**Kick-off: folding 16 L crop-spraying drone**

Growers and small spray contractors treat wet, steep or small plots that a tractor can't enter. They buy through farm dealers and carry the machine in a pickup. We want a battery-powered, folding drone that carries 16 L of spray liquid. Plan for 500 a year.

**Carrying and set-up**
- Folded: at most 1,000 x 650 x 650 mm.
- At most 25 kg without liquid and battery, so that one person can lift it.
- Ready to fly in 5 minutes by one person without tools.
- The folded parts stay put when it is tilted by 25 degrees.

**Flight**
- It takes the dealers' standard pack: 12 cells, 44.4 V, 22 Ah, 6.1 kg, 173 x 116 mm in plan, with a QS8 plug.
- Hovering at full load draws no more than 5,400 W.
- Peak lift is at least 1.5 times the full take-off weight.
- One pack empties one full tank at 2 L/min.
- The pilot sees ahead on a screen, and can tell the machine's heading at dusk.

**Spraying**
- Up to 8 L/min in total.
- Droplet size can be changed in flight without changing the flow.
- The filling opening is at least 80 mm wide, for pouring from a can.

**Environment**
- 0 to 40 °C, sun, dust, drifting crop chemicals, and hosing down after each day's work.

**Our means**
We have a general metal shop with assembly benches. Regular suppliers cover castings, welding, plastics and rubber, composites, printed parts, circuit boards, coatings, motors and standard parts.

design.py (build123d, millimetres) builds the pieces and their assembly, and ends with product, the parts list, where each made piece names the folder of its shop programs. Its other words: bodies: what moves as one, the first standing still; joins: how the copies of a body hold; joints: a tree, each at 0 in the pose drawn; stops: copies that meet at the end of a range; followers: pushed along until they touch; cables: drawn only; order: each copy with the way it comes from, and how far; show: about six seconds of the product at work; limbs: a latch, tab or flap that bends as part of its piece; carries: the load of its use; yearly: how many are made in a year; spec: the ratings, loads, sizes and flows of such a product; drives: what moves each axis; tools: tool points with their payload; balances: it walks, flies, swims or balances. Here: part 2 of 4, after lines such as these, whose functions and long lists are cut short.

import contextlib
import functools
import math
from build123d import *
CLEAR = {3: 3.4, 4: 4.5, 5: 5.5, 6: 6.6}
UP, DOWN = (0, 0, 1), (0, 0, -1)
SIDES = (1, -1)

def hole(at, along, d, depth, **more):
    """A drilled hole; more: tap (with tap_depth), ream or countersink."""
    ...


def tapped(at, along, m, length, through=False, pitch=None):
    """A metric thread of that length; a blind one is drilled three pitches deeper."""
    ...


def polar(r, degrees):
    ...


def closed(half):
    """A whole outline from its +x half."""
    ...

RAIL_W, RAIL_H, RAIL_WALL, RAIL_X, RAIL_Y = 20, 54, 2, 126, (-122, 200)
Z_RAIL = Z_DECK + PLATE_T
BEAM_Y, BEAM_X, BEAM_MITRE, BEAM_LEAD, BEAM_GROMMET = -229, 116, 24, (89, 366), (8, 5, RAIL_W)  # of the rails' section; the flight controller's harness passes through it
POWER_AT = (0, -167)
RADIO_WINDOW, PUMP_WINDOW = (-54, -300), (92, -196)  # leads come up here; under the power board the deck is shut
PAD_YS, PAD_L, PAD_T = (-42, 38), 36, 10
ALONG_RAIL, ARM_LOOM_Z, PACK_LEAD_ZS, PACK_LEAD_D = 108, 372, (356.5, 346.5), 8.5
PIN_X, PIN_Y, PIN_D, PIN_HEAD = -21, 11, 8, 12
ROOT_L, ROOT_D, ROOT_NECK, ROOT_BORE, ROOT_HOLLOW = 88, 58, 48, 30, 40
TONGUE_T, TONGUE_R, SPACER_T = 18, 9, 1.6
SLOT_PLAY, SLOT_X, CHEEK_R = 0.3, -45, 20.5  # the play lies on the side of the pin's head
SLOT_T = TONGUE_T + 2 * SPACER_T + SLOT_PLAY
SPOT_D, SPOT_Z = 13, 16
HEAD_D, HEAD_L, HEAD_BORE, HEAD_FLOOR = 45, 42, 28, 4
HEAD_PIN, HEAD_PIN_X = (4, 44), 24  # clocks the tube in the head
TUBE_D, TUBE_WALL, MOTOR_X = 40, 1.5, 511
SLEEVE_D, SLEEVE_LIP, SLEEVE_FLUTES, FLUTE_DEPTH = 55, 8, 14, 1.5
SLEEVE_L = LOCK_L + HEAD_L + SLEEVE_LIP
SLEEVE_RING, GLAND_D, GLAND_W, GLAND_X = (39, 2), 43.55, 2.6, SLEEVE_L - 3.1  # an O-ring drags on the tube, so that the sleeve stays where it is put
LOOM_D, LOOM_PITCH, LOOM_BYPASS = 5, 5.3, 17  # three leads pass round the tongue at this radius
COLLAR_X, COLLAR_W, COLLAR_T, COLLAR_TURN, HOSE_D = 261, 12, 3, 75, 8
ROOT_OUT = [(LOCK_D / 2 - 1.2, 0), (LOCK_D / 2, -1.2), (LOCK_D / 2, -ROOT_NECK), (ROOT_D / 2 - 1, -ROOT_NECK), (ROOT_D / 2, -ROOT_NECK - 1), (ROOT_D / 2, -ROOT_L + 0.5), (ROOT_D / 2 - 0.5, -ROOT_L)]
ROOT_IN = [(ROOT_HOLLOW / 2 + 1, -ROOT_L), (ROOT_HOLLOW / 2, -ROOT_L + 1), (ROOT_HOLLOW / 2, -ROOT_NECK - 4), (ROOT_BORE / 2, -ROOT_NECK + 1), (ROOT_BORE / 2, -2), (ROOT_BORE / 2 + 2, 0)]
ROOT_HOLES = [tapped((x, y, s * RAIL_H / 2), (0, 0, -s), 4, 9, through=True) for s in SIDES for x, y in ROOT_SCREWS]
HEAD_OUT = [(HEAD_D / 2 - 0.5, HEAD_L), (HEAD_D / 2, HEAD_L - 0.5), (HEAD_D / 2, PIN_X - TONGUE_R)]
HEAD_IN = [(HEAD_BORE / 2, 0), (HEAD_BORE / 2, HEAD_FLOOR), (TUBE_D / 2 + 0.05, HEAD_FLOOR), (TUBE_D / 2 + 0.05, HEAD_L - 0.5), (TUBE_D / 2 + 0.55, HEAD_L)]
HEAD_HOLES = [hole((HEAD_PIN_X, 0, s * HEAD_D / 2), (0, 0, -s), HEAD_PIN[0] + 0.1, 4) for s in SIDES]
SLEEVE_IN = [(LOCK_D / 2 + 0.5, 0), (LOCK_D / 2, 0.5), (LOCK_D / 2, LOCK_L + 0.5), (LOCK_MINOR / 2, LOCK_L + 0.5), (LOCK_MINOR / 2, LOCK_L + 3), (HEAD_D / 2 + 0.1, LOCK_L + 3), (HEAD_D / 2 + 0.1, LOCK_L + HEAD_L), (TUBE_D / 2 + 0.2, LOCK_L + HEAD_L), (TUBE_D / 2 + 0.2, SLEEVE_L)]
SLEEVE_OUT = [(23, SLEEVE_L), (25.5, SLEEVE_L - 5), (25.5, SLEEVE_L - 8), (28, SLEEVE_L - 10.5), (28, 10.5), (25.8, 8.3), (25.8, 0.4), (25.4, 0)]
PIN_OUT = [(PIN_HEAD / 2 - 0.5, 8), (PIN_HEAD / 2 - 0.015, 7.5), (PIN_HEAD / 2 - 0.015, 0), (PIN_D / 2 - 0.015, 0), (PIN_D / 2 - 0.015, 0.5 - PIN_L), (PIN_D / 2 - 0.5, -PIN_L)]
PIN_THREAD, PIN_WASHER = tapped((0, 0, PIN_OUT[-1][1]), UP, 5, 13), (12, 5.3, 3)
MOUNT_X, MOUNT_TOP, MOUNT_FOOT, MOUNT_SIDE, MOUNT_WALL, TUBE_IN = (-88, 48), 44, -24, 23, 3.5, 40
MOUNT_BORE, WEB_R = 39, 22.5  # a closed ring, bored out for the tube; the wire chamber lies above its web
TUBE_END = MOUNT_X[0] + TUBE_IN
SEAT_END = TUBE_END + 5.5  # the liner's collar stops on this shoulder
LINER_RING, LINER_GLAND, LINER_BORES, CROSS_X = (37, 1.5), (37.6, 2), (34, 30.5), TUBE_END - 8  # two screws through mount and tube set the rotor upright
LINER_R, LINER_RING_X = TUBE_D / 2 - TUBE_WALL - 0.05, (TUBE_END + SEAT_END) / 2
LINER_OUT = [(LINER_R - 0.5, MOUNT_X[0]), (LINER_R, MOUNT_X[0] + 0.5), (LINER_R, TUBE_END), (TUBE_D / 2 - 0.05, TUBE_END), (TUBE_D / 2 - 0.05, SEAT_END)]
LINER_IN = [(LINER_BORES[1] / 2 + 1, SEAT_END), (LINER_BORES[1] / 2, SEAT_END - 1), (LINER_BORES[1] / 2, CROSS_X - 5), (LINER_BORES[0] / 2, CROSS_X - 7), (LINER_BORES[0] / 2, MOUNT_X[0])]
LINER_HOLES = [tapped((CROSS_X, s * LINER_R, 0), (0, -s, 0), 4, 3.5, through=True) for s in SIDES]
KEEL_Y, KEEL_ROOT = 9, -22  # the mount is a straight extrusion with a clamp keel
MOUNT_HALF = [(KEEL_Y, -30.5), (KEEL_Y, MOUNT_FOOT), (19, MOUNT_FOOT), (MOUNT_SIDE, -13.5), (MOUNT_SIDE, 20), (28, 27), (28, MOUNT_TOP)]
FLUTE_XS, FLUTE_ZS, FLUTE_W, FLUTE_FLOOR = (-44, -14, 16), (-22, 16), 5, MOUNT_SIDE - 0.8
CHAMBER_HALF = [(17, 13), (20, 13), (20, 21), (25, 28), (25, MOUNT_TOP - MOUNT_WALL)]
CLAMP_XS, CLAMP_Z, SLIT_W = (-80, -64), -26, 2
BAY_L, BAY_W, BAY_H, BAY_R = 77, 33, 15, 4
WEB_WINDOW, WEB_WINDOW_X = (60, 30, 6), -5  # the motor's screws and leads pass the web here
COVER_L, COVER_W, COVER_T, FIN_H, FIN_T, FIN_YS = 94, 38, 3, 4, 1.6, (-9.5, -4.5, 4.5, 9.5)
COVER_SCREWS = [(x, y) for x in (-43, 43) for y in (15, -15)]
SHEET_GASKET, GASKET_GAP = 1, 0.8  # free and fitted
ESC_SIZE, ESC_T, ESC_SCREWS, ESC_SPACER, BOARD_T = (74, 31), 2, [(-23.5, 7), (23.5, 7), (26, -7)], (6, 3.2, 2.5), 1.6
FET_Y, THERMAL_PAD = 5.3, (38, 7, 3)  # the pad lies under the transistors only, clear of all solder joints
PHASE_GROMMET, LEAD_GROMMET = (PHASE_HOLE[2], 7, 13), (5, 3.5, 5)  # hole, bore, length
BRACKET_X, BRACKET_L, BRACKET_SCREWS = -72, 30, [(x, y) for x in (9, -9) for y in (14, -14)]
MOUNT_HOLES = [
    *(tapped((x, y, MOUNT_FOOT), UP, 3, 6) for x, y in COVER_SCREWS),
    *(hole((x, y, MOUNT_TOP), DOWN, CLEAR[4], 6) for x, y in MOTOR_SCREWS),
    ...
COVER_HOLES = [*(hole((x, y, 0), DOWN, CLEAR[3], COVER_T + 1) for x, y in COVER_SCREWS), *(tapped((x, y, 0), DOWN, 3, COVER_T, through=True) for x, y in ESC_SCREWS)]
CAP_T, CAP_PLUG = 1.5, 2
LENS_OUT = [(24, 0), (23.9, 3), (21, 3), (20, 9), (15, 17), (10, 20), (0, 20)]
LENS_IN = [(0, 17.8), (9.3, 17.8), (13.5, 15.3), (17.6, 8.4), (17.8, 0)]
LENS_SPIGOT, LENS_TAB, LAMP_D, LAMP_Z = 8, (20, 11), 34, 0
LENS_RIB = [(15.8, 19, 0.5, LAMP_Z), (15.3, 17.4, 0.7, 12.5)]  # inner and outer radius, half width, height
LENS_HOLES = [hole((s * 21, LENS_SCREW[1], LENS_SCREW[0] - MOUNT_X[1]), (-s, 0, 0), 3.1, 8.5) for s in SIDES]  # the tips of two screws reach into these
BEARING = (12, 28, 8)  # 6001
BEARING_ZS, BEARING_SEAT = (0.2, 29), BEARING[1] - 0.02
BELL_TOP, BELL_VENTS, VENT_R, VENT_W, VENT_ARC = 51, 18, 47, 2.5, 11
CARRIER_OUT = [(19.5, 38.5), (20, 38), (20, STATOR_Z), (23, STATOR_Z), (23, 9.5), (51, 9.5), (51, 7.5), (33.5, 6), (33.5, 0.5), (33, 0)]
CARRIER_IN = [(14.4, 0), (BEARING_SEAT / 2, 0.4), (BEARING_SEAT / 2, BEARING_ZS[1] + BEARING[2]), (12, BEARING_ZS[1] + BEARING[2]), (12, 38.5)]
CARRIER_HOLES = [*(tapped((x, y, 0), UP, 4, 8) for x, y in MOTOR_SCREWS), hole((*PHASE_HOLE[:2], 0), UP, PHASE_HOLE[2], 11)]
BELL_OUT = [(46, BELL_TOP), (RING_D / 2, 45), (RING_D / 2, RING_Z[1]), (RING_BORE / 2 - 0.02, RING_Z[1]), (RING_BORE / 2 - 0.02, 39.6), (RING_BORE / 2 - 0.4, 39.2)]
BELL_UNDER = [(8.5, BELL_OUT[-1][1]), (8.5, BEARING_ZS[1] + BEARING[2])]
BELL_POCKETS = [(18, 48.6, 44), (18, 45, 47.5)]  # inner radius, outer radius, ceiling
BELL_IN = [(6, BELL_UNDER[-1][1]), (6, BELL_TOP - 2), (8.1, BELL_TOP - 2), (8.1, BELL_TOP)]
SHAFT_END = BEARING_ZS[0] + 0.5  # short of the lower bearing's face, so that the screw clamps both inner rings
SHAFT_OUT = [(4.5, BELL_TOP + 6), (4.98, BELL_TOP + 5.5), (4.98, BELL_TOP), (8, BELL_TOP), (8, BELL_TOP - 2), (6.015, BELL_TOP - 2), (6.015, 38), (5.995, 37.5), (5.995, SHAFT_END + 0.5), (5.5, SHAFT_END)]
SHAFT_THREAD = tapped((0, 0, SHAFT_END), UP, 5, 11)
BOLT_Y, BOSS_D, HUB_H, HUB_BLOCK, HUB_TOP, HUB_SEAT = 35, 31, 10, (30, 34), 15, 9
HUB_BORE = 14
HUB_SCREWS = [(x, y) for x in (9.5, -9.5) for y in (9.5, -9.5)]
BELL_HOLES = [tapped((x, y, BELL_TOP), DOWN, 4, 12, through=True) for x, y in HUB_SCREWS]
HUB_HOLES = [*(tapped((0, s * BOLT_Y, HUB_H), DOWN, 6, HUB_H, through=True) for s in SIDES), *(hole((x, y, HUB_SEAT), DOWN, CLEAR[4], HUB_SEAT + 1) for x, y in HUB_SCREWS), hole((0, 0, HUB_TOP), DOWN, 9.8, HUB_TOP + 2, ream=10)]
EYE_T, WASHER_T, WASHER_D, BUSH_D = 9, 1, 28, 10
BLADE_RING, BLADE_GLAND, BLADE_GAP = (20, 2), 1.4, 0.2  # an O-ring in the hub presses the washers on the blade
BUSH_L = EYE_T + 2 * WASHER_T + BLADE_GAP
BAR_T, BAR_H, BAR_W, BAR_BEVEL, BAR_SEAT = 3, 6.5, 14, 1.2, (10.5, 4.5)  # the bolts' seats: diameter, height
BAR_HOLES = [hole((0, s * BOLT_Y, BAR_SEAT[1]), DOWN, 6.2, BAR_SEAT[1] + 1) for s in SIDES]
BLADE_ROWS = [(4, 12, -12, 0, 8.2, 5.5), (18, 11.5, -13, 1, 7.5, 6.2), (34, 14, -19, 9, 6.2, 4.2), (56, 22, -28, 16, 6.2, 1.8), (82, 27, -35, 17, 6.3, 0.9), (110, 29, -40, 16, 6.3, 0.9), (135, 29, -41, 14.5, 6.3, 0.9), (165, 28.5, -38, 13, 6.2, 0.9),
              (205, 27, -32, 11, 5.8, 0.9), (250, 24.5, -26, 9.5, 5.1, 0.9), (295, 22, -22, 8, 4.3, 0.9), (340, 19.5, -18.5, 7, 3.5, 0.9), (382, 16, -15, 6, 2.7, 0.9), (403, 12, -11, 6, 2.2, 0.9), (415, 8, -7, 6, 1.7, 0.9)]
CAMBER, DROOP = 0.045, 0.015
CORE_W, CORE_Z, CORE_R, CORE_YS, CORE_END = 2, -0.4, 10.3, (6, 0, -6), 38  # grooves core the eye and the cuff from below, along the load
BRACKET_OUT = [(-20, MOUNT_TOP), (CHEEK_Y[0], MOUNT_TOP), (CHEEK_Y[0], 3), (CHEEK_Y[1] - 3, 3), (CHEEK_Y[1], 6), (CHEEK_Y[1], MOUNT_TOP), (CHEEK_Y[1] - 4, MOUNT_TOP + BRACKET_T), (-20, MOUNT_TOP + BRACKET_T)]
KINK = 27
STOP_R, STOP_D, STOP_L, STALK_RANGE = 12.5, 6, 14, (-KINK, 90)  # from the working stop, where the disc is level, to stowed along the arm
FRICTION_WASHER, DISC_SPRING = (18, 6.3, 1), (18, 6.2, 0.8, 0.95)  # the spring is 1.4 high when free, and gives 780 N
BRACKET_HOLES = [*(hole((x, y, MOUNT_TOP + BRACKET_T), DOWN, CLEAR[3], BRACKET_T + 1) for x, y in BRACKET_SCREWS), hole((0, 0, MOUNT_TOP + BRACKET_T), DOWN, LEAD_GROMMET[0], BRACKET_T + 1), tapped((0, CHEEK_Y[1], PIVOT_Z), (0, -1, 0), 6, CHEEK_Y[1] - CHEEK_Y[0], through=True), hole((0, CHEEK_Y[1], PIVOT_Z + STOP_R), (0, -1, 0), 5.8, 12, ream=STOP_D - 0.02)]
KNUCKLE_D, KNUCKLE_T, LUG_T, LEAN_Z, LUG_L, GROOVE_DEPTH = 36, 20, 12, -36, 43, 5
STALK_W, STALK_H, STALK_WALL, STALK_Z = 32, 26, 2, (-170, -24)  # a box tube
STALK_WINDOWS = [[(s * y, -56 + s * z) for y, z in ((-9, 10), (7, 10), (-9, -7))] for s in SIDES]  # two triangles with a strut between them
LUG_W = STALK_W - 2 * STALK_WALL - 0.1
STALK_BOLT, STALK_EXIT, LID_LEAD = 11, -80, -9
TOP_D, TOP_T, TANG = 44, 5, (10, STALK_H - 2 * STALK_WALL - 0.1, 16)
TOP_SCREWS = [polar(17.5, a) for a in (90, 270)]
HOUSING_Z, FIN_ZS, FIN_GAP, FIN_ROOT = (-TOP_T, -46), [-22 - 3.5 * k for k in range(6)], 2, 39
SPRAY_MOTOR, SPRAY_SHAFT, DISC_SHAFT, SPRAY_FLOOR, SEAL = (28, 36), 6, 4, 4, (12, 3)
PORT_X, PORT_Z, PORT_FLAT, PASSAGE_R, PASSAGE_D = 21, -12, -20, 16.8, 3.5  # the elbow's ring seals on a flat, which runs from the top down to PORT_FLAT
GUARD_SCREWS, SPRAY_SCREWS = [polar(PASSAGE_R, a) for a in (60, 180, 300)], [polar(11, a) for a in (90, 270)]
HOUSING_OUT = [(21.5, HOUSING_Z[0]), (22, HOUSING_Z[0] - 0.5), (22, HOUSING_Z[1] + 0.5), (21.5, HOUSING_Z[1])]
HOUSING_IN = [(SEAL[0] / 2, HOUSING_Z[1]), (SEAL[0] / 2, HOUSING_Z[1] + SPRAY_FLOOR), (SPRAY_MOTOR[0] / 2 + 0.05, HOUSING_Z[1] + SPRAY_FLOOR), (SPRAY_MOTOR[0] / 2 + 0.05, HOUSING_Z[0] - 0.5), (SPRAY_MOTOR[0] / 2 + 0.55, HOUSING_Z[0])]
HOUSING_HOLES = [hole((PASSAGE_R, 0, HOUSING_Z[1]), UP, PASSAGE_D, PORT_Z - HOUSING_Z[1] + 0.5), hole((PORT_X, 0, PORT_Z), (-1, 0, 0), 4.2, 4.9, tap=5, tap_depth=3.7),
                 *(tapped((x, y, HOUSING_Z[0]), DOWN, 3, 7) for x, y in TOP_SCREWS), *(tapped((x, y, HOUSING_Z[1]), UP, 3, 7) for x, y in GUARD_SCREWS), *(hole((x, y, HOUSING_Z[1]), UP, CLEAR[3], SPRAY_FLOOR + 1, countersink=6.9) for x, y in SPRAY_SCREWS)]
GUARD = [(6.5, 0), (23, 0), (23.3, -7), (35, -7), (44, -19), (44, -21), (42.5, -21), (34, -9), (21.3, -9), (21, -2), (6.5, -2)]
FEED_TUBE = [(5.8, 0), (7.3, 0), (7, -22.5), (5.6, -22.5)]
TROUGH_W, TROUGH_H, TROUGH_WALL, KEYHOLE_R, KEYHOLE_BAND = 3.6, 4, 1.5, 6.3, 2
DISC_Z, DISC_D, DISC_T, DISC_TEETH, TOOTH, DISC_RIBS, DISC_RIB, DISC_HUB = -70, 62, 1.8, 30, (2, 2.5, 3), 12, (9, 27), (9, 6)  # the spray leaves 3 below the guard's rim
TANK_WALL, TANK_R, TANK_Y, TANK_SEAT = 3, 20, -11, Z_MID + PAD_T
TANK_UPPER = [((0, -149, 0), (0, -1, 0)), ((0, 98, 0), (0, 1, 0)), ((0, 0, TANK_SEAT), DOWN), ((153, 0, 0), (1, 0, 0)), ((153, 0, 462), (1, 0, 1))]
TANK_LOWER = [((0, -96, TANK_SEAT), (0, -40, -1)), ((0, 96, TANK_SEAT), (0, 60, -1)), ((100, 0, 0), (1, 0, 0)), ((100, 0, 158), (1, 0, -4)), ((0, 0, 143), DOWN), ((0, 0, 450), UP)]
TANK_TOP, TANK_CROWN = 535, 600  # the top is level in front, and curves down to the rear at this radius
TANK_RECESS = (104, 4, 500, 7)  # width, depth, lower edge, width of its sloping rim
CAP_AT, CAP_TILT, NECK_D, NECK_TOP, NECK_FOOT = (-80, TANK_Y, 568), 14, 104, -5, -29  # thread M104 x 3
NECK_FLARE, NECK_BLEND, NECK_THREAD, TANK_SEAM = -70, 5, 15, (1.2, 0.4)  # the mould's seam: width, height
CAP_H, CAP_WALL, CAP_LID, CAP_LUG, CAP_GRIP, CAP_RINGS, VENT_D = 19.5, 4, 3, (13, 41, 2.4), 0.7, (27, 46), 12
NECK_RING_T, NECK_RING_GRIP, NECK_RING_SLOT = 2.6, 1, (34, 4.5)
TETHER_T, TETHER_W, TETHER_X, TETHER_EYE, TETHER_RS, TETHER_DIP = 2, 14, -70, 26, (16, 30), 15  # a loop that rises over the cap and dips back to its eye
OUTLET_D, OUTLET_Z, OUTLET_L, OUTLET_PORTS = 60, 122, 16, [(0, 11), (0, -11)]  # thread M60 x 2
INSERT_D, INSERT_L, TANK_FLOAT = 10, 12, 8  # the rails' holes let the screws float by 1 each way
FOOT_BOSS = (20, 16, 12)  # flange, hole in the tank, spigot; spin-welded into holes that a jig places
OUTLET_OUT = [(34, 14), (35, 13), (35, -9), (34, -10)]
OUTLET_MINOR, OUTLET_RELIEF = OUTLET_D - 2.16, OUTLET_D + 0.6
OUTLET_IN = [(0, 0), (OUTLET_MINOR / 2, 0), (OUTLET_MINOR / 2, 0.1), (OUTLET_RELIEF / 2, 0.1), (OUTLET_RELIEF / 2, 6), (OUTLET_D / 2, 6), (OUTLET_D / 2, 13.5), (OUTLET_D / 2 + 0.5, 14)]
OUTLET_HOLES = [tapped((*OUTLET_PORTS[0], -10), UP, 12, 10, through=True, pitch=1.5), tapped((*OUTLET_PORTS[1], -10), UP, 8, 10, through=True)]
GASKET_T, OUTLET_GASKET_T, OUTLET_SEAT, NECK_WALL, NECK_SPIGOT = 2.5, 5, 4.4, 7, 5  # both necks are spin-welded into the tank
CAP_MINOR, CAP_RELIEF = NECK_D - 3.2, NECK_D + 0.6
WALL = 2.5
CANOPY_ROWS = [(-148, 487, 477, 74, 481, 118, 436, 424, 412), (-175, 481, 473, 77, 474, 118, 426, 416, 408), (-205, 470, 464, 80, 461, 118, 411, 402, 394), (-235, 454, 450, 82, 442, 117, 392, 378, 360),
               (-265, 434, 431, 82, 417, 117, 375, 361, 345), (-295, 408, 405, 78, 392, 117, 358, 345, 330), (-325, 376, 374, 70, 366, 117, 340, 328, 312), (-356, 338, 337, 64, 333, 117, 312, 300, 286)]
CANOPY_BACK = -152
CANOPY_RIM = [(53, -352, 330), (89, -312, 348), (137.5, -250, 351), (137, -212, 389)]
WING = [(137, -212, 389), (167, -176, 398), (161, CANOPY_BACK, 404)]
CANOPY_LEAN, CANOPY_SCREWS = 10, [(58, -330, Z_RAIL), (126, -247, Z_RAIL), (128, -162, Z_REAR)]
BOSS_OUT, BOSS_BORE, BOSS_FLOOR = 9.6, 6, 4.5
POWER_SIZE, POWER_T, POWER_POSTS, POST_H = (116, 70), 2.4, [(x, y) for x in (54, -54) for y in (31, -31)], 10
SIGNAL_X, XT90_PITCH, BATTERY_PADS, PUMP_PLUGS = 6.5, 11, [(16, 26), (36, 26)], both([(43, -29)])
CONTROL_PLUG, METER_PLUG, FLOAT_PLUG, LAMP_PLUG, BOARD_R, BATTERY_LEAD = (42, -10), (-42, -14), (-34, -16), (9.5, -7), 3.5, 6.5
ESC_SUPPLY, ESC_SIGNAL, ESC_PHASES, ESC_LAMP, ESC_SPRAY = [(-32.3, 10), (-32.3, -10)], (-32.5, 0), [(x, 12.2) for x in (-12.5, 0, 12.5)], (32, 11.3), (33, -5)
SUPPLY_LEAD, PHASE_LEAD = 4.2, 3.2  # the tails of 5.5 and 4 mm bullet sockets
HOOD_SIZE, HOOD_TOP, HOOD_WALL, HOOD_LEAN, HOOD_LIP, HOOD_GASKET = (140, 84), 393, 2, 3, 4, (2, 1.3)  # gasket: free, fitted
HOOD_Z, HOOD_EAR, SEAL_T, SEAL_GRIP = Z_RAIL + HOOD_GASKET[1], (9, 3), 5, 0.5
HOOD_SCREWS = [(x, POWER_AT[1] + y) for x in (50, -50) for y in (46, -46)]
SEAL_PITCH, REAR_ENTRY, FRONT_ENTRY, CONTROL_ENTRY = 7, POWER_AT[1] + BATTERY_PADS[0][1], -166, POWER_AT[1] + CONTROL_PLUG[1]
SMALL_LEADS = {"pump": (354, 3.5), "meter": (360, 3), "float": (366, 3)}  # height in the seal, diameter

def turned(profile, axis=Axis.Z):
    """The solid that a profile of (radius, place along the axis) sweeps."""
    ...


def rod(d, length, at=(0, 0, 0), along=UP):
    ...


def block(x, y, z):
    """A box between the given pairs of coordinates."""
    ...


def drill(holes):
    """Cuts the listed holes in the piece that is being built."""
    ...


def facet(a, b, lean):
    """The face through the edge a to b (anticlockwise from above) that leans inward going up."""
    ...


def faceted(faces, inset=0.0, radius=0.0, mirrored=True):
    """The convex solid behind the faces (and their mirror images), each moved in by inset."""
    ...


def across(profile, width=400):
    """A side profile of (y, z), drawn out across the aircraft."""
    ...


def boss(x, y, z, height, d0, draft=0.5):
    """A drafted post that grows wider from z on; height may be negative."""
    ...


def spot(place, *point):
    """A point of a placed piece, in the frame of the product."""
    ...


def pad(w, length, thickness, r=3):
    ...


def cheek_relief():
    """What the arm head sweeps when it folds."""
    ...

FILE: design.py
def make_hinge_root():
    with BuildPart() as part:
        add(turned(ROOT_OUT + ROOT_IN, Axis.X))
        with Locations((0, 0, RAIL_H / 2 + 5), (0, 0, -RAIL_H / 2 - 5)):
            Box(3 * ROOT_L, ROOT_D, 10, mode=Mode.SUBTRACT)
        with BuildSketch(Plane.XZ):
            with Locations((SLOT_X, SLOT_PLAY / 2)):
                RectangleRounded(60, SLOT_T, 4, align=(Align.MIN, Align.CENTER))
        extrude(amount=-ROOT_D, mode=Mode.SUBTRACT)
        extrude(cheek_relief(), ROOT_D, both=True, mode=Mode.SUBTRACT)
        for s in SIDES:
            add(rod(SPOT_D, 20, (PIN_X, PIN_Y, s * SPOT_Z), (0, 0, s)), mode=Mode.SUBTRACT)
        add(rod(PIN_D, ROOT_D, (PIN_X, PIN_Y, -ROOT_D / 2)), mode=Mode.SUBTRACT)
        add(rod(PIN_HEAD, ROOT_D, (PIN_X, PIN_Y, 0)), mode=Mode.SUBTRACT)
        drill(ROOT_HOLES)
    return part.part


def make_arm_head():
    with BuildPart() as part:
        add(turned([*HEAD_OUT[:2], (HEAD_D / 2, 0), *HEAD_IN], Axis.X))
        with BuildSketch():
            with Locations((PIN_X, PIN_Y)):
                Circle(TONGUE_R)
                Rectangle(-PIN_X, 2 * TONGUE_R, align=(Align.MIN, Align.CENTER))
                Circle(PIN_D / 2, mode=Mode.SUBTRACT)
        extrude(amount=TONGUE_T / 2, both=True)
        add(rod(HEAD_BORE, 2, (-1, 0, 0), (1, 0, 0)), mode=Mode.SUBTRACT)
        drill(HEAD_HOLES)
    return part.part


def make_head_pin():
    with BuildPart() as part:
        Cylinder(HEAD_PIN[0] / 2, HEAD_PIN[1])
    return part.part


TUBE_L = MOTOR_X + TUBE_END - HEAD_FLOOR


def make_arm_tube():
    """Comes cut to length, with its two cross holes square to each other; x from the butt joint."""
    with BuildPart() as part:
        with BuildSketch(Plane.YZ.offset(HEAD_FLOOR)):
            Circle(TUBE_D / 2)
            Circle(TUBE_D / 2 - TUBE_WALL, mode=Mode.SUBTRACT)
        extrude(amount=TUBE_L)
        drill([hole((HEAD_PIN_X, 0, TUBE_D / 2), DOWN, HEAD_PIN[0] + 0.1, TUBE_D), hole((MOTOR_X + CROSS_X, TUBE_D / 2, 0), (0, -1, 0), 4.2, TUBE_D)])
    return part.part


def make_tube_liner():
    """Bonded into the tube's end: it bears the clamp, takes the two cross screws, and seals in the mount."""
    d, w = LINER_GLAND
    with BuildPart() as part:
        add(turned(LINER_OUT + LINER_IN, Axis.X))
        add(turned([(r, LINER_RING_X + s * w / 2) for r, s in ((d / 2, -1), (TUBE_D, -1), (TUBE_D, 1), (d / 2, 1))], Axis.X), mode=Mode.SUBTRACT)
        drill(LINER_HOLES)
    return part.part


def make_head_grommet():
    """Shuts the arm head and grips its three leads."""
    with BuildPart() as part:
        with BuildSketch():
            Circle(HEAD_BORE / 2 + 0.35)
            with Locations((0, PIN_Y - LOOM_BYPASS)):
                SlotCenterToCenter(2 * LOOM_PITCH, LOOM_D, mode=Mode.SUBTRACT)
        extrude(amount=HEAD_FLOOR)
    return part.part


def make_hinge_pin():
    with BuildPart() as part:
        add(turned([(0, PIN_OUT[0][1]), *PIN_OUT, (0, PIN_OUT[-1][1])]))
        drill([PIN_THREAD])
    return part.part


def make_pin_washer():
    return ring(*PIN_WASHER)


def sleeve_section():
    step = 360 / SLEEVE_FLUTES
    r = SLEEVE_D / 2
    return [polar(r - FLUTE_DEPTH * low, (k + f) * step) for k in range(SLEEVE_FLUTES) for f, low in ((0, 0), (0.42, 0), (0.54, 1), (0.88, 1))]


def make_lock_sleeve():
    with BuildPart() as part:
        with BuildSketch(Plane.YZ):
            Polygon(*sleeve_section(), align=None)
        extrude(amount=SLEEVE_L)
        add(turned(SLEEVE_IN + SLEEVE_OUT, Axis.X), mode=Mode.INTERSECT)
        add(rod(GLAND_D, GLAND_W, (GLAND_X - GLAND_W / 2, 0, 0), (1, 0, 0)), mode=Mode.SUBTRACT)
    return part.part


COLLAR_EYE = SLEEVE_D / 2 + HOSE_D / 2 + 1


def make_hose_collar():
    """Carries the hose, and ends the travel of the lock sleeve."""
    with BuildPart() as part:
        with BuildSketch():
            Circle(TUBE_D / 2 + COLLAR_T)
            Rectangle(COLLAR_EYE, 6, align=(Align.MIN, Align.CENTER))
            with Locations((COLLAR_EYE, 0)):
                Circle(HOSE_D / 2 + 2.5)
                Circle(HOSE_D / 2 + 0.3, mode=Mode.SUBTRACT)
            Circle(TUBE_D / 2 - 0.5, mode=Mode.SUBTRACT)
        extrude(amount=COLLAR_W)
    return part.part


# ---------------------------------------------------------------- power units
def chamber_section():
    with BuildSketch() as sketch:
        Polygon(*closed(CHAMBER_HALF), align=None)
        Circle(WEB_R, mode=Mode.SUBTRACT)
    return sketch.sketch


def mount_section():
    with BuildSketch() as sketch:
        Polygon(*closed(MOUNT_HALF), align=None)
        fillet(sketch.vertices().group_by(Axis.Y)[-1], 2)
        Circle(MOUNT_BORE / 2, mode=Mode.SUBTRACT)
        add(chamber_section(), mode=Mode.SUBTRACT)
    return sketch.sketch


KEEL_END = TUBE_END - 4


def make_motor_mount():
    with BuildPart() as part:
        extrude(Plane.YZ.offset(MOUNT_X[0]) * mount_section(), MOUNT_X[1] - MOUNT_X[0], dir=(1, 0, 0))
        add(block((KEEL_END, 60), (-30, 30), (-40, MOUNT_FOOT)), mode=Mode.SUBTRACT)
        with BuildSketch(Plane.XY.offset(MOUNT_FOOT)):
            RectangleRounded(BAY_L, BAY_W, BAY_R)
        extrude(amount=BAY_H, mode=Mode.SUBTRACT)
        with BuildSketch():
            with Locations((WEB_WINDOW_X, 0)):
                RectangleRounded(*WEB_WINDOW)
        extrude(amount=WEB_R + 0.5, mode=Mode.SUBTRACT)
        add(turned([(0, MOUNT_X[0]), (TUBE_D / 2 + 0.5, MOUNT_X[0]), (TUBE_D / 2, MOUNT_X[0] + 0.5), (TUBE_D / 2, SEAT_END), (0, SEAT_END)], Axis.X), mode=Mode.SUBTRACT)
        with BuildSketch(Plane.XY.offset(KEEL_ROOT)):
            with Locations((KEEL_END, KEEL_Y + 12), (KEEL_END, -KEEL_Y - 12)):
                RectangleRounded(TUBE_IN + 12, 24, 6, align=(Align.MAX, Align.CENTER))
        extrude(amount=-20, mode=Mode.SUBTRACT)
        with BuildSketch(Plane.XY.offset(KEEL_ROOT + 7)):
            with Locations((MOUNT_X[0], 0)):
                SlotOverall(2 * (KEEL_END - MOUNT_X[0]), SLIT_W)  # it ends short of the liner's ring
        extrude(amount=-20, mode=Mode.SUBTRACT)
        for s in SIDES:
            with BuildSketch(Plane.XZ.offset(s * FLUTE_FLOOR)):
                with Locations(*((x, sum(FLUTE_ZS) / 2) for x in FLUTE_XS)):
                    SlotCenterToCenter(FLUTE_ZS[1] - FLUTE_ZS[0], FLUTE_W, rotation=90)
            extrude(amount=s * 2, mode=Mode.SUBTRACT)
        drill(MOUNT_HOLES)
    return part.part


def cover_section():
    fins = [p for y in FIN_YS for p in ((y - FIN_T / 2, -COVER_T), (y - FIN_T / 2, -COVER_T - FIN_H), (y + FIN_T / 2, -COVER_T - FIN_H), (y + FIN_T / 2, -COVER_T))]
    return [(-COVER_W / 2, 0), (1 - COVER_W / 2, -COVER_T), *fins, (COVER_W / 2 - 1, -COVER_T), (COVER_W / 2, 0)]


def make_mount_cover():
    with BuildPart() as part:
        with BuildSketch(Plane.YZ):
            Polygon(*cover_section(), align=None)
        extrude(amount=COVER_L / 2, both=True)
        drill(COVER_HOLES)
    return part.part


def make_cover_gasket():
    with BuildPart() as part:
        with BuildSketch():
            RectangleRounded(COVER_L, COVER_W, 1)
            RectangleRounded(BAY_L, BAY_W, BAY_R, mode=Mode.SUBTRACT)
            with Locations(*COVER_SCREWS):
                Circle(CLEAR[3] / 2, mode=Mode.SUBTRACT)
        extrude(amount=SHEET_GASKET)
    return part.part


def make_mount_cap():
    """Its plug, bonded all round, fills the wire chamber at each end of the mount; z points out of it."""
    with BuildPart() as part:
        with BuildSketch():
            Polygon(*closed([(MOUNT_SIDE, 8), *MOUNT_HALF[-3:]]), align=None)
            Circle(LENS_OUT[0][0] + 0.1, mode=Mode.SUBTRACT)
        extrude(amount=CAP_T)
        with BuildSketch():
            add(chamber_section())
            offset(amount=-0.1, kind=Kind.INTERSECTION)
        extrude(amount=-CAP_PLUG)
    return part.part


def lens_moulding():
    r = TUBE_D / 2
    with BuildPart() as part:
        add(turned([*LENS_OUT, *LENS_IN, (17.9, -LENS_SPIGOT), (MOUNT_BORE / 2 - 0.15, -LENS_SPIGOT), (MOUNT_BORE / 2 - 0.05, 0)]))
        with BuildSketch():
            with Locations((0, -r - 2)):
                RectangleRounded(LENS_TAB[0], LENS_TAB[1] + 2, 3, align=(Align.CENTER, Align.MAX))
        extrude(amount=2.8)
        for a in (30, 90, 150, 210, 270, 330):
            ends = [Wire.make_polygon([(x0, -w, z), (x1, -w, z), (x1, w, z), (x0, w, z)]) for x0, x1, w, z in LENS_RIB]
            add(Rot(0, 0, a) * Solid.make_loft(ends, ruled=True))
    return part.part


def make_lens():
    with BuildPart() as part:
        add(lens_moulding())
        drill(LENS_HOLES)
    return part.part


def make_red_lamp_board():
    return lamp_board()


def make_green_lamp_board():
    return lamp_board()


def lamp_board():
    with BuildPart() as part:
        Cylinder(LAMP_D / 2, BOARD_T, align=(Align.CENTER, Align.CENTER, Align.MIN))
    return part.part


def board(size, thickness, screws, *leads):
    with BuildPart() as part:
        with BuildSketch():
            RectangleRounded(*size, BOARD_R)
            for points, d in ((screws, 3.2), *leads):
                with Locations(*points):
                    Circle(d / 2, mode=Mode.SUBTRACT)
        extrude(amount=thickness)
    return part.part


def make_motor_controller():
    return board(ESC_SIZE, ESC_T, ESC_SCREWS, (ESC_SUPPLY, SUPPLY_LEAD), (ESC_PHASES, PHASE_LEAD))


def make_power_board():
    return board(POWER_SIZE, POWER_T, POWER_POSTS, (BATTERY_PADS, BATTERY_LEAD))


def make_thermal_pad():
    return pad(*THERMAL_PAD, 1)


def hood_faces():
    """The leaning front and back, and the top."""
    lean = math.tan(math.radians(HOOD_LEAN))
    return [*(((0, POWER_AT[1] + s * HOOD_SIZE[1] / 2, HOOD_Z), (0, s, lean)) for s in SIDES), ((0, 0, HOOD_TOP), UP)]


def hood_body(inset=0.0):
    return faceted([*hood_faces(), ((HOOD_SIZE[0] / 2, 0, HOOD_Z), (1, 0, 0.01)), ((0, 0, HOOD_Z - 10), DOWN)], inset, HOOD_WALL + 1 - inset)


SEAL_X = HOOD_SIZE[0] / 2 - HOOD_WALL - 0.7 - SEAL_T


def make_power_hood():
    with BuildPart() as part:
        add(hood_body())
        add(hood_body(HOOD_WALL), mode=Mode.SUBTRACT)
        for s in SIDES:
            rib = faceted([((s * SEAL_X, 0, HOOD_TOP), (s, 0, -0.01)), ((s * (SEAL_X - HOOD_WALL), 0, HOOD_TOP), (-s, 0, -0.01)), *hood_faces()], 0.1, mirrored=False)
            add(rib & hood_body(HOOD_WALL / 2))
        add(faceted(hood_faces(), HOOD_WALL + HOOD_LIP), mode=Mode.SUBTRACT)
        split(bisect_by=Plane.XY.offset(HOOD_Z))
        with BuildSketch(Plane.XY.offset(HOOD_Z)):
            with Locations(*HOOD_SCREWS):
                RectangleRounded(HOOD_EAR[0], HOOD_EAR[0] + 1, 1)
        extrude(amount=HOOD_EAR[1])
        for x, y in HOOD_SCREWS:
            add(rod(6, HOOD_GASKET[1], (x, y, Z_RAIL)))  # these feet set the gasket's squeeze
        drill([hole((x, y, Z_RAIL), UP, CLEAR[3], HOOD_EAR[1] + 2) for x, y in HOOD_SCREWS])
    return part.part


def make_hood_gasket():
    w, deep = HOOD_SIZE
    with BuildPart() as part:
        with BuildSketch():
            RectangleRounded(w + 1.6, deep + 1.6, 3)
            RectangleRounded(2 * SEAL_X - 2, deep - 8, 2, mode=Mode.SUBTRACT)
        extrude(amount=HOOD_GASKET[0])
    return part.part


def lead_seal(leads):
    """x and y are the product's y and z. Each lead has a tight hole of its own, and is threaded through before its plug goes on."""
    half, top = HOOD_SIZE[1] / 2 - HOOD_WALL + SEAL_GRIP, HOOD_TOP - HOOD_WALL + SEAL_GRIP
    arms = [(y, ARM_LOOM_Z + k * SEAL_PITCH, LOOM_D) for y in (REAR_ENTRY, FRONT_ENTRY) for k in (-1, 0, 1)]
    with BuildPart() as part:
        with BuildSketch() as sketch:
            with Locations((POWER_AT[1], HOOD_Z)):
                Trapezoid(2 * half, top - HOOD_Z, 90 - HOOD_LEAN, align=(Align.CENTER, Align.MIN))
            fillet(sketch.vertices().group_by(Axis.Y)[-1], 1.5)
            for y, z, d in (*arms, *leads):
                with Locations((y, z)):
                    Circle(d / 2 - 0.1, mode=Mode.SUBTRACT)
        extrude(amount=SEAL_T)
    return part.part


def make_left_lead_seal():
    return lead_seal([(PUMP_WINDOW[1], *SMALL_LEADS["pump"]), (CONTROL_ENTRY, BEAM_LEAD[1], BEAM_GROMMET[1]), *((REAR_ENTRY, z, PACK_LEAD_D) for z in PACK_LEAD_ZS)])


def make_right_lead_seal():
    return lead_seal([(PUMP_WINDOW[1], z, d) for z, d in SMALL_LEADS.values()])


def make_stator_carrier():
    with BuildPart() as part:
        add(turned(CARRIER_OUT + CARRIER_IN))
        drill(CARRIER_HOLES)
    return part.part


def ring(outside, bore, height):
    with BuildPart() as part:
        with BuildSketch():
            Circle(outside / 2)
            Circle(bore / 2, mode=Mode.SUBTRACT)
        extrude(amount=height)
    return part.part


SPACER_L = BEARING_ZS[1] - BEARING_ZS[0] - BEARING[2]
SPACER, SHAFT_SPACER = (BEARING[1] - 0.2, BEARING[1] - 3.1, SPACER_L), (16, BEARING[0] + 0.2, SPACER_L)


def make_shaft_spacer():
    return ring(*SHAFT_SPACER)


def make_bearing_spacer():
    return ring(*SPACER)


def make_bell():
    with BuildPart() as part:
        add(turned(BELL_OUT + BELL_UNDER + BELL_IN))
        for inner, outer, ceiling in BELL_POCKETS:
            add(turned([(inner, 30), (outer, 30), (outer, ceiling), (inner, ceiling)]), mode=Mode.SUBTRACT)
        with BuildSketch(Plane.XY.offset(BELL_TOP)):
            for k in range(BELL_VENTS):
                SlotArc(Edge.make_circle(VENT_R, start_angle=-VENT_ARC / 2, end_angle=VENT_ARC / 2).rotate(Axis.Z, k * 360 / BELL_VENTS), VENT_W)
        extrude(amount=-8, mode=Mode.SUBTRACT)
        drill(BELL_HOLES)
    return part.part


def make_motor_shaft():
    with BuildPart() as part:
        add(turned([(0, SHAFT_OUT[0][1]), *SHAFT_OUT, (0, SHAFT_END)]))
        drill([SHAFT_THREAD])
    return part.part


def bar_sketch():
    with BuildSketch() as sketch:
        Rectangle(BAR_W, 2 * BOLT_Y)
        with Locations((0, BOLT_Y), (0, -BOLT_Y)):
            Circle(BOSS_D / 2)
        fillet(sketch.vertices().filter_by(lambda v: abs(abs(v.X) - BAR_W / 2) < 0.01), 4)
    return sketch.sketch


def make_blade_hub():
    with BuildPart() as part:
        with BuildSketch():
            SlotCenterToCenter(2 * BOLT_Y, BOSS_D, rotation=90)
        extrude(amount=HUB_H)
        with BuildSketch():
            RectangleRounded(*HUB_BLOCK, 3)
        extrude(amount=HUB_TOP)
        with BuildSketch(Plane.XY.offset(HUB_SEAT)):
            for x, y in HUB_SCREWS:
                with Locations((x * 2, y)):
                    SlotCenterToCenter(2 * abs(x), 8.4)
            Circle(HUB_BORE / 2)
        extrude(amount=HUB_TOP, mode=Mode.SUBTRACT)
        with BuildSketch(Plane.XY.offset(HUB_H)):
            with Locations((0, BOLT_Y), (0, -BOLT_Y)):
                Circle((sum(BLADE_RING) + GLAND_W) / 2)
                Circle((sum(BLADE_RING) - GLAND_W) / 2, mode=Mode.SUBTRACT)
        extrude(amount=-BLADE_GLAND, mode=Mode.SUBTRACT)
        drill(HUB_HOLES)
    return part.part


def make_clamp_bar():
    with BuildPart() as part:
        extrude(bar_sketch(), BAR_T, dir=UP)
        with BuildSketch():
            SlotCenterToCenter(2 * BOLT_Y, BAR_W, rotation=90)
        extrude(amount=BAR_H)
        chamfer(part.edges().group_by(Axis.Z)[-1], BAR_BEVEL)
        for s in SIDES:
            add(rod(BAR_SEAT[0], BAR_H, (0, s * BOLT_Y, BAR_SEAT[1])), mode=Mode.SUBTRACT)
        drill(BAR_HOLES)
    return part.part


def make_blade_bush():
    return ring(BUSH_D, 6.2, BUSH_L)


def make_blade_washer():
    return ring(WASHER_D, BUSH_D + 0.3, WASHER_T)


def blade_lines(row):
    """Points of the upper and the lower face at one station, from the leading edge back."""
    x, lead, trail, pitch, thick, edge = row
    upper, lower = [], []
    for f in (0, 0.04, 0.14, 0.32, 0.55, 0.8, 1):
        y = lead + (trail - lead) * f
        mid = -DROOP * max(x - 30, 0) + y * math.tan(math.radians(pitch)) + CAMBER * (lead - trail) * 4 * f * (1 - f) * min(pitch / 9, 1)
        half = (edge + (thick - edge) * 3.08 * math.sqrt(f) * (1 - f) ** 1.5) / 2 + 0.3 * (f == 0)
        upper.append(Vector(x, y, mid + half))
        lower.append(Vector(x, y, mid - half))
    return upper, lower


@functools.cache
def make_ccw_blade():
    sections = []
    for row in BLADE_ROWS:
        upper, lower = blade_lines(row)
        sections.append(Wire([Edge.make_spline(upper), Edge.make_line(upper[-1], lower[-1]), Edge.make_spline(lower[::-1]), Edge.make_line(lower[0], upper[0])]))
    with BuildPart() as part:
        add(Solid.make_loft(sections))
        add(turned([(0, -EYE_T / 2), (BOSS_D / 2 - 0.2, -EYE_T / 2), (BOSS_D / 2, 0), (BOSS_D / 2 - 0.2, EYE_T / 2), (0, EYE_T / 2)]))
        Cylinder(BUSH_D / 2 + 0.1, 2 * EYE_T, mode=Mode.SUBTRACT)
        add(turned([(CORE_R + s * (CORE_W / 2 + flare), z) for s, flare, z in ((-1, 0, CORE_Z), (1, 0, CORE_Z), (1, 0.2, -EYE_T), (-1, 0.2, -EYE_T))]), mode=Mode.SUBTRACT)
        for y in CORE_YS:
            start = math.sqrt(CORE_R ** 2 - y ** 2)
            with BuildSketch(Plane.XY.offset(CORE_Z - 0.1)):
                with Locations(((start + CORE_END) / 2, y)):
                    SlotCenterToCenter(CORE_END - start, CORE_W - 0.2)
            extrude(amount=-EYE_T, taper=-1.5, mode=Mode.SUBTRACT)
    return part.part


def make_cw_blade():
    with BuildPart() as part:
        add(make_ccw_blade().mirror(Plane.XZ))
    return part.part


# ---------------------------------------------------------------- stalks and atomizers
def make_stalk_bracket():
    with BuildPart() as part:
        with BuildSketch(Plane.YZ):
            Polygon(*BRACKET_OUT, align=None)
        extrude(amount=BRACKET_L / 2, both=True)
        drill(BRACKET_HOLES)
    return part.part


def make_friction_washer():
    return ring(*FRICTION_WASHER)

def knuckle_outline():
    with BuildSketch() as sketch:
        Circle(KNUCKLE_D / 2)
        Rectangle(LUG_W, LUG_L, align=(Align.CENTER, Align.MAX))
        fillet(sketch.vertices().filter_by(lambda v: -KNUCKLE_D / 2 < v.Y < -1), 6.5)
    return sketch.sketch


def stop_groove():
    """The arc in which the stop pin runs, in the knuckle's x and z."""
    return [polar(STOP_R, 90 + a) for a in (STALK_RANGE[0], sum(STALK_RANGE) / 2, STALK_RANGE[1])]


KNUCKLE_HOLES = [hole((0, KNUCKLE_T / 2, 0), (0, -1, 0), 6.2, KNUCKLE_T + 1), hole((LUG_W / 2, 0, LEAN_Z), (-1, 0, 0), 4.3, LUG_W + 1)]


def make_knuckle():
    """Both faces have the stop groove, so that it serves either arm."""
    with BuildPart() as part:
        extrude(Plane.XZ * knuckle_outline(), KNUCKLE_T / 2, both=True)
        for s in SIDES:
            add(block((-KNUCKLE_D, KNUCKLE_D), (s * LUG_T / 2, s * KNUCKLE_T), (-LUG_L, -KNUCKLE_D / 2)), mode=Mode.SUBTRACT)
            with BuildSketch(Plane.XZ.offset(s * KNUCKLE_T / 2)):
                SlotArc(Edge.make_three_point_arc(*stop_groove()), STOP_D + 0.1)
            extrude(amount=-s * GROOVE_DEPTH, mode=Mode.SUBTRACT)
        drill(KNUCKLE_HOLES)
    return part.part


ATOMIZER = Pos(0, 0, STALK_Z[0]) * Rot(0, KINK, 0)  # in the stalk's frame
STALK_HOLES = [hole((STALK_W / 2, 0, LEAN_Z), (-1, 0, 0), 4.3, STALK_W + 1), hole(spot(ATOMIZER, 0, STALK_H / 2, STALK_BOLT), (0, -1, 0), 4.3, STALK_H + 1), hole((-STALK_W / 2, 0, STALK_EXIT), (1, 0, 0), LEAD_GROMMET[0], 3)]


def stalk_windows():
    with BuildSketch() as sketch:
        for corners in STALK_WINDOWS:
            Polygon(*corners[::-1], align=None)
        fillet(sketch.vertices(), 1.6)
    return sketch.sketch


def make_stalk():
    with BuildPart() as part:
        with BuildSketch(Plane.XY.offset(STALK_Z[1])):
            RectangleRounded(STALK_W, STALK_H, 2)
            Rectangle(STALK_W - 2 * STALK_WALL, STALK_H - 2 * STALK_WALL, mode=Mode.SUBTRACT)
        extrude(amount=STALK_Z[0] - STALK_Z[1] - 20)
        split(bisect_by=Plane(ATOMIZER))
        extrude(Plane.YZ * stalk_windows(), STALK_W, both=True, mode=Mode.SUBTRACT)
        drill(STALK_HOLES)
    return part.part


LID_HOLES = [*(hole((x, y, 0), DOWN, CLEAR[3], TOP_T + 1) for x, y in TOP_SCREWS), hole((LID_LEAD, 0, 0), DOWN, LEAD_GROMMET[0], TOP_T + 1), hole((0, TANG[1] / 2, STALK_BOLT), (0, -1, 0), 4.3, TANG[1] + 1)]


def make_atomizer_lid():
    with BuildPart() as part:
        Cylinder(TOP_D / 2, TOP_T, align=(Align.CENTER, Align.CENTER, Align.MAX))
        Box(*TANG, align=(Align.CENTER, Align.CENTER, Align.MIN))
        drill(LID_HOLES)
    return part.part


def make_atomizer_housing():
    with BuildPart() as part:
        add(turned(HOUSING_OUT + HOUSING_IN))
        for z in FIN_ZS:
            add(turned([(FIN_ROOT / 2, z), (30, z), (30, z - FIN_GAP), (FIN_ROOT / 2, z - FIN_GAP)]), mode=Mode.SUBTRACT)
        add(block((PORT_X, TOP_D), (-TOP_D, TOP_D), (PORT_FLAT, 0)), mode=Mode.SUBTRACT)
        drill(HOUSING_HOLES)
    return part.part


def keyhole(r, width):
    """A ring round the shaft, and a way out to the housing's passage."""
    with BuildSketch() as sketch:
        Circle(r)
        with Locations((PASSAGE_R / 2, 0)):
            SlotCenterToCenter(PASSAGE_R, width)
    return sketch.sketch


def trough(wall):
    with BuildPart() as part:
        with BuildSketch():
            with Locations((PASSAGE_R / 2, 0)):
                SlotCenterToCenter(PASSAGE_R, TROUGH_W + 2 * wall)
        extrude(amount=-TROUGH_H - wall, taper=1)
    return part.part


def make_disc_guard():
    with BuildPart() as part:
        add(turned(GUARD))
        add(trough(TROUGH_WALL))
        add(turned([(0, 0), *FEED_TUBE[1:3], (0, FEED_TUBE[2][1])]))
        add(turned([(0, 0), FEED_TUBE[0], FEED_TUBE[3], (0, FEED_TUBE[3][1])]), mode=Mode.SUBTRACT)
        add(trough(0), mode=Mode.SUBTRACT)
        extrude(keyhole(KEYHOLE_R + KEYHOLE_BAND + 0.2, TROUGH_W + 2 * KEYHOLE_BAND + 0.4), -GASKET_GAP, mode=Mode.SUBTRACT)
        drill([hole((x, y, 0), DOWN, CLEAR[3], 3) for x, y in GUARD_SCREWS])
    return part.part


def make_feed_gasket():
    with BuildPart() as part:
        with BuildSketch():
            add(keyhole(KEYHOLE_R + KEYHOLE_BAND, TROUGH_W + 2 * KEYHOLE_BAND))
            add(keyhole(KEYHOLE_R, TROUGH_W), mode=Mode.SUBTRACT)
        extrude(amount=SHEET_GASKET)
    return part.part


def make_spray_disc():
    """Liquid runs out between the ribs and breaks up on the teeth."""
    with BuildPart() as part:
        Cylinder(DISC_D / 2 - 1, DISC_T, align=(Align.CENTER, Align.CENTER, Align.MAX))
        add(boss(0, 0, DISC_HUB[1], -DISC_HUB[1], DISC_HUB[0], 1))
        with Locations((0, 0, -DISC_T)):
            with PolarLocations(DISC_D / 2 - TOOTH[0] / 2, DISC_TEETH):
                Box(*TOOTH, align=(Align.CENTER, Align.CENTER, Align.MIN))
        with PolarLocations(sum(DISC_RIB) / 2, DISC_RIBS):
            Box(DISC_RIB[1] - DISC_RIB[0], 1, 1, align=(Align.CENTER, Align.CENTER, Align.MIN))
        with BuildSketch():
            Circle(DISC_SHAFT / 2 + 0.03)
            with Locations((DISC_SHAFT / 2 - 0.47, 0)):
                Rectangle(2, DISC_SHAFT, align=(Align.MIN, Align.CENTER), mode=Mode.SUBTRACT)
        extrude(amount=10, both=True, mode=Mode.SUBTRACT)
    return part.part


# ---------------------------------------------------------------- tank
CAP = Pos(*CAP_AT) * Rot(0, -CAP_TILT, 0)


@functools.cache
def tank_body(inset=0.0):
    """The tank's outside, or with inset its inside; the seats of both necks are still shut."""
    w, depth, low, rim = TANK_RECESS
    r, front = NECK_D / 2 - inset, TANK_UPPER[0][0][1]
    with BuildPart() as part:
        with BuildSketch(Plane.YZ):
            with BuildLine():
                crown = CenterArc((0, TANK_TOP - TANK_CROWN), TANK_CROWN - inset, 90, -15)
                Polyline(crown @ 1, ((crown @ 1).X, 0), (2 * front, 0), (2 * front, TANK_TOP - inset), crown @ 0)
            make_face()
        extrude(amount=300, both=True)
        add(faceted(TANK_UPPER, inset), mode=Mode.INTERSECT)
        fillet(part.edges().filter_by(lambda e: math.hypot(e.center().X, e.center().Y) > 1), TANK_R - inset)
        add(faceted(TANK_LOWER, inset, TANK_R - inset))
        fillet(part.edges(Select.NEW), 4 + inset)
        add(CAP * Rot(0, 0, 30) * turned([(0, NECK_FOOT - inset), (r, NECK_FOOT - inset), (r + 10, NECK_FLARE), (0, NECK_FLARE)]))
        fillet(part.edges(Select.NEW), NECK_BLEND + inset)
        if not inset:
            side, _, shoulder = TANK_UPPER[-1][0]
            with BuildSketch(Plane.XZ.offset(-TANK_Y)):
                with BuildLine() as seam:
                    FilletPolyline((CAP_AT[0] + NECK_D / 2, TANK_TOP), (side + shoulder - TANK_TOP, TANK_TOP), (side, shoulder), (side, TANK_SEAT + TANK_R + 1), radius=TANK_R)
                trace(seam.line, 2 * TANK_SEAM[1])
            extrude(amount=TANK_SEAM[0] / 2, both=True)
        r = OUTLET_D / 2 + 1 - 0.4 * inset
        add(Pos(0, TANK_Y, OUTLET_Z + OUTLET_L + inset) * Rot(0, 0, 30) * turned([(0, 0), (r, 0), (r + 9, 9), (r, 24), (0, 24)]))
        for deep, wider in ((depth, 0.27 * inset), (-depth, 2 * rim + 0.27 * inset)):
            with BuildSketch(Plane.XZ.offset(-front - deep - inset)):
                with Locations((0, low - wider)):
                    RectangleRounded(w + 2 * wider, 70 + 2 * wider, 4 + wider, align=(Align.CENTER, Align.MIN))
        loft(ruled=True, mode=Mode.SUBTRACT)
    return part.part


FILLER_D, DRAIN_D = NECK_D - 2 * NECK_WALL, OUTLET_D - 2 * NECK_WALL
TANK_HOLES = [hole(spot(CAP, 0, 0, NECK_FOOT), Plane(CAP).z_dir * -1, NECK_D - 2 * NECK_SPIGOT, 5), hole((0, TANK_Y, OUTLET_Z + OUTLET_L), UP, OUTLET_D - 2 * NECK_SPIGOT, 5),
              *(hole((s * RAIL_X, TANK_Y, TANK_SEAT), UP, FOOT_BOSS[1], 5) for s in SIDES)]


def make_tank():
    with BuildPart() as part:
        add(tank_body())
        add(tank_body(TANK_WALL), mode=Mode.SUBTRACT)
        for h in TANK_HOLES:
            add(rod(h["d"], 2 * h["depth"], Vector(h["at"]) - Vector(h["along"]) * h["depth"], h["along"]), mode=Mode.SUBTRACT)
    return part.part


FOOT_OUT = [(FOOT_BOSS[0] / 2 - 0.5, 0), (FOOT_BOSS[0] / 2, 0.5), (FOOT_BOSS[0] / 2, PAD_T), (FOOT_BOSS[1] / 2 - 0.05, PAD_T), (FOOT_BOSS[1] / 2 - 0.05, PAD_T + FOOT_BOSS[2] - 1), (FOOT_BOSS[1] / 2 - 1.05, PAD_T + FOOT_BOSS[2])]
FOOT_THREAD = hole((0, 0, 0), UP, 8.5, INSERT_L + 5, tap=INSERT_D, tap_depth=INSERT_L + 2.5)


def make_tank_boss():
    """Stands on a rail; its thread is blind, so that the tank stays tight."""
    with BuildPart() as part:
        add(turned([(0, 0), *FOOT_OUT, (0, FOOT_OUT[-1][1])]))
        drill([FOOT_THREAD])
    return part.part


def neck_profile(d, length):
    """The outside from the mouth at z = 0 down to the spigot, then the bore."""
    r = d / 2
    return [(r - 1, 0), (r, -1), (r, -length), (r - NECK_SPIGOT - 0.05, -length), (r - NECK_SPIGOT - 0.05, -length - TANK_WALL), (r - NECK_WALL, -length - TANK_WALL), (r - NECK_WALL, 0)]


def make_filler_neck():
    with BuildPart() as part:
        add(turned(neck_profile(NECK_D, NECK_TOP - NECK_FOOT)))
    return part.part


def make_outlet_neck():
    with BuildPart() as part:
        add(turned(neck_profile(OUTLET_D, OUTLET_L)))
    return part.part


VENT_HOLE = tapped((0, 0, 1), DOWN, VENT_D, 6.5, through=True, pitch=1.5)


def cap_moulding():
    r, (w, r0, high) = NECK_D / 2, CAP_LUG
    with BuildPart() as part:
        add(turned([(5, 1), (CAP_RINGS[0], 1), (CAP_RINGS[0] + 0.5, 0.3), (CAP_RINGS[1], -0.3), (CAP_RINGS[1] + 0.5, -1), (r + 2.5, -1), (r + CAP_WALL - 0.5, -2.5), (r + CAP_WALL, -CAP_H), (CAP_MINOR / 2 - 0.1, -CAP_H), (CAP_MINOR / 2 - 0.35, -CAP_LID), (9, -CAP_LID), (8.9, -5.5), (4.8, -5.5)]))
        for a in (45, 135, 225, 315):
            side = [(r0, -2), (r0 + 4, high), (r + 2, high), (r + CAP_WALL + CAP_GRIP - 0.5, -2), (r + CAP_WALL + CAP_GRIP, -CAP_H), (r + 2, -CAP_H), (r + 2, -2.7), (r0 + 6, -2.7)]  # a lug that runs on down the skirt
            ends = [Wire.make_polygon([(x, s * (w / 2 - 0.03 * z), z) for x, z in side]) for s in SIDES]
            add(Rot(0, 0, a) * Solid.make_loft(ends, ruled=True))
    return part.part


def make_tank_cap():
    with BuildPart() as part:
        add(cap_moulding())
        add(turned([(20, -CAP_H), (NECK_D / 2 + 0.5, -CAP_H), (NECK_D / 2, 0.5 - CAP_H), (NECK_D / 2, -CAP_LID - 6), (CAP_RELIEF / 2, -CAP_LID - 6), (CAP_RELIEF / 2, -CAP_LID - 0.1), (20, -CAP_LID - 0.1)]), mode=Mode.SUBTRACT)
        drill([VENT_HOLE])
    return part.part


TETHER_ZS, TETHER_D = (-CAP_H - 0.2 - TETHER_T, 1), NECK_D + 6
DIP = math.radians(TETHER_DIP)
TETHER_SLOPE = (TETHER_ZS[0] - TETHER_ZS[1] + TETHER_RS[0] * (1 + math.cos(DIP)) - TETHER_RS[1] * (1 - math.cos(DIP))) / math.sin(DIP)
TETHER_LANDS = TETHER_X + sum(TETHER_RS) * math.sin(DIP) + TETHER_SLOPE * math.cos(DIP)


def make_cap_tether():
    with BuildPart() as part:
        for z, start, outside, bore in zip(TETHER_ZS, (TETHER_X, TETHER_LANDS), (TETHER_D, TETHER_EYE), (NECK_D + 0.6, VENT_D + 0.6)):
            with BuildSketch(Plane.XY.offset(z)):
                Rectangle(-start, TETHER_W, align=(Align.MAX, Align.CENTER))
                Circle(outside / 2)
                Circle(bore / 2, mode=Mode.SUBTRACT)
            extrude(amount=TETHER_T)
        with BuildSketch(Plane.XZ):
            with BuildLine() as line:
                loop = JernArc((TETHER_X, TETHER_ZS[0] + TETHER_T / 2), (-1, 0), TETHER_RS[0], -180 - TETHER_DIP)
                slope = Line(loop @ 1, loop @ 1 + (loop % 1) * TETHER_SLOPE)
                JernArc(slope @ 1, slope % 1, TETHER_RS[1], TETHER_DIP)
            trace(line.line, TETHER_T)
        extrude(amount=TETHER_W / 2, both=True)
    return part.part


def make_neck_ring():
    """Stretched over the neck, it holds the tether's loop up under the cap; spilt liquid drains through its notches."""
    r, (width, depth) = (NECK_D - NECK_RING_GRIP) / 2, NECK_RING_SLOT
    with BuildPart() as part:
        add(turned([(r, NECK_FOOT), (r + NECK_RING_T, NECK_FOOT), (r + NECK_RING_T - 0.1, TETHER_ZS[0]), (r + 0.07, TETHER_ZS[0])]))
        for plane in (Plane.XZ, Plane.YZ):
            with BuildSketch(plane):
                with Locations((0, TETHER_ZS[0])):
                    RectangleRounded(width, 2 * depth, depth - 0.5)
            extrude(amount=NECK_D, both=True, mode=Mode.SUBTRACT)
    return part.part


def make_cap_gasket():
    """Snaps in behind the cap's thread and stays there."""
    return ring(CAP_RELIEF + 0.2, FILLER_D, GASKET_T)


def make_outlet_gasket():
    return ring(OUTLET_RELIEF + 0.2, DRAIN_D, OUTLET_GASKET_T)


def make_outlet_cap():
    with BuildPart() as part:
        add(turned([*OUTLET_OUT, (0, OUTLET_OUT[-1][1]), *OUTLET_IN]))
        drill(OUTLET_HOLES)
    return part.part


# ---------------------------------------------------------------- covers
def canopy_line(row):
    y, ridge, valley, hump_x, hump_z, foot_x, foot_z, ledge, wing = row
    return [Vector(x, y, z) for x, z in ((0, ridge), (hump_x * 0.22, ridge * 0.42 + valley * 0.58), (hump_x * 0.55, valley), (hump_x, hump_z), (hump_x + (foot_x - hump_x) * 0.45, hump_z + (foot_z - hump_z) * 0.42),
                                         (foot_x - 7, foot_z + 3), (foot_x, foot_z), (foot_x + 3, foot_z - 5), (138, ledge), (185, wing))]


@functools.cache
def canopy_dome(inset):
    """Three ridges that fade toward the nose, a flank and a ledge each side."""
    lines = [canopy_line(row) for row in CANOPY_ROWS]
    sections = []
    for k, line in enumerate(lines):
        points = []
        for i, p in enumerate(line):
            along = lines[max(k - 1, 0)][i] - lines[min(k + 1, len(lines) - 1)][i]
            side = (p - line[i - 1]).normalized() + (line[min(i + 1, len(line) - 1)] - line[min(i, len(line) - 2)]).normalized() if i else Vector(1, 0, 0)
            n = side.cross(along).normalized()
            points.append(p - Vector(n.X, 0, n.Z) * inset / (n.X ** 2 + n.Z ** 2))
        other = [Vector(-p.X, p.Y, p.Z) for p in points]
        skirt = [*points[5:], Vector(200, line[0].Y, 250), Vector(-200, line[0].Y, 250), *other[:4:-1]]
        sections.append(Wire([Edge.make_spline(other[5::-1]), Edge.make_spline(points[:6]), *(Edge.make_line(a, b) for a, b in zip(skirt, skirt[1:]))]))
    return Solid.make_loft(sections)


def rim_faces(lean):
    rim = [(-CANOPY_RIM[0][0], *CANOPY_RIM[0][1:]), *CANOPY_RIM]
    return [facet(a, b, lean) for a, b in zip(rim, rim[1:])]


def under_rim(lift=0.0):
    """All that lies below the canopy's rim."""
    line = [(y, z + lift) for _, y, z in (*CANOPY_RIM, WING[2])]
    return across([(-500, 100), (-500, line[0][1]), *line, (0, line[-1][1]), (0, 100)])


@functools.cache
def canopy_body(inset=0.0):
    back = ((0, CANOPY_BACK, WING[2][2]), (0, 1, 0.02))
    plan = faceted([*rim_faces(CANOPY_LEAN)[:3], facet(CANOPY_RIM[2], (*CANOPY_RIM[3][:2], CANOPY_RIM[2][2]), 1), back], inset)
    wings = faceted([facet(*WING[:2], CANOPY_LEAN), facet(*WING[1:], CANOPY_LEAN), back, ((0, 0, 370), DOWN)], inset)
    return (plan.fuse(wings).clean() & canopy_dome(inset)).solids()[0]


def screw_wells(screws, skin):
    """Posts that reach from the skin down to a plate, and the wells in which their screws sit."""
    for x, y, z in screws:
        add(boss(x, y, z, 90, BOSS_OUT) & skin)
        add(boss(x, y, z + BOSS_FLOOR, 90, BOSS_BORE), mode=Mode.SUBTRACT)
        add(rod(CLEAR[3], 10, (x, y, z - 1)), mode=Mode.SUBTRACT)


@functools.cache
def make_canopy():
    with BuildPart() as part:
        add(canopy_body())
        add(canopy_body(WALL), mode=Mode.SUBTRACT)
        add(under_rim(), mode=Mode.SUBTRACT)
        screw_wells([(s * x, y, z) for s in SIDES for x, y, z in CANOPY_SCREWS], canopy_dome(WALL / 2))
    return part.part
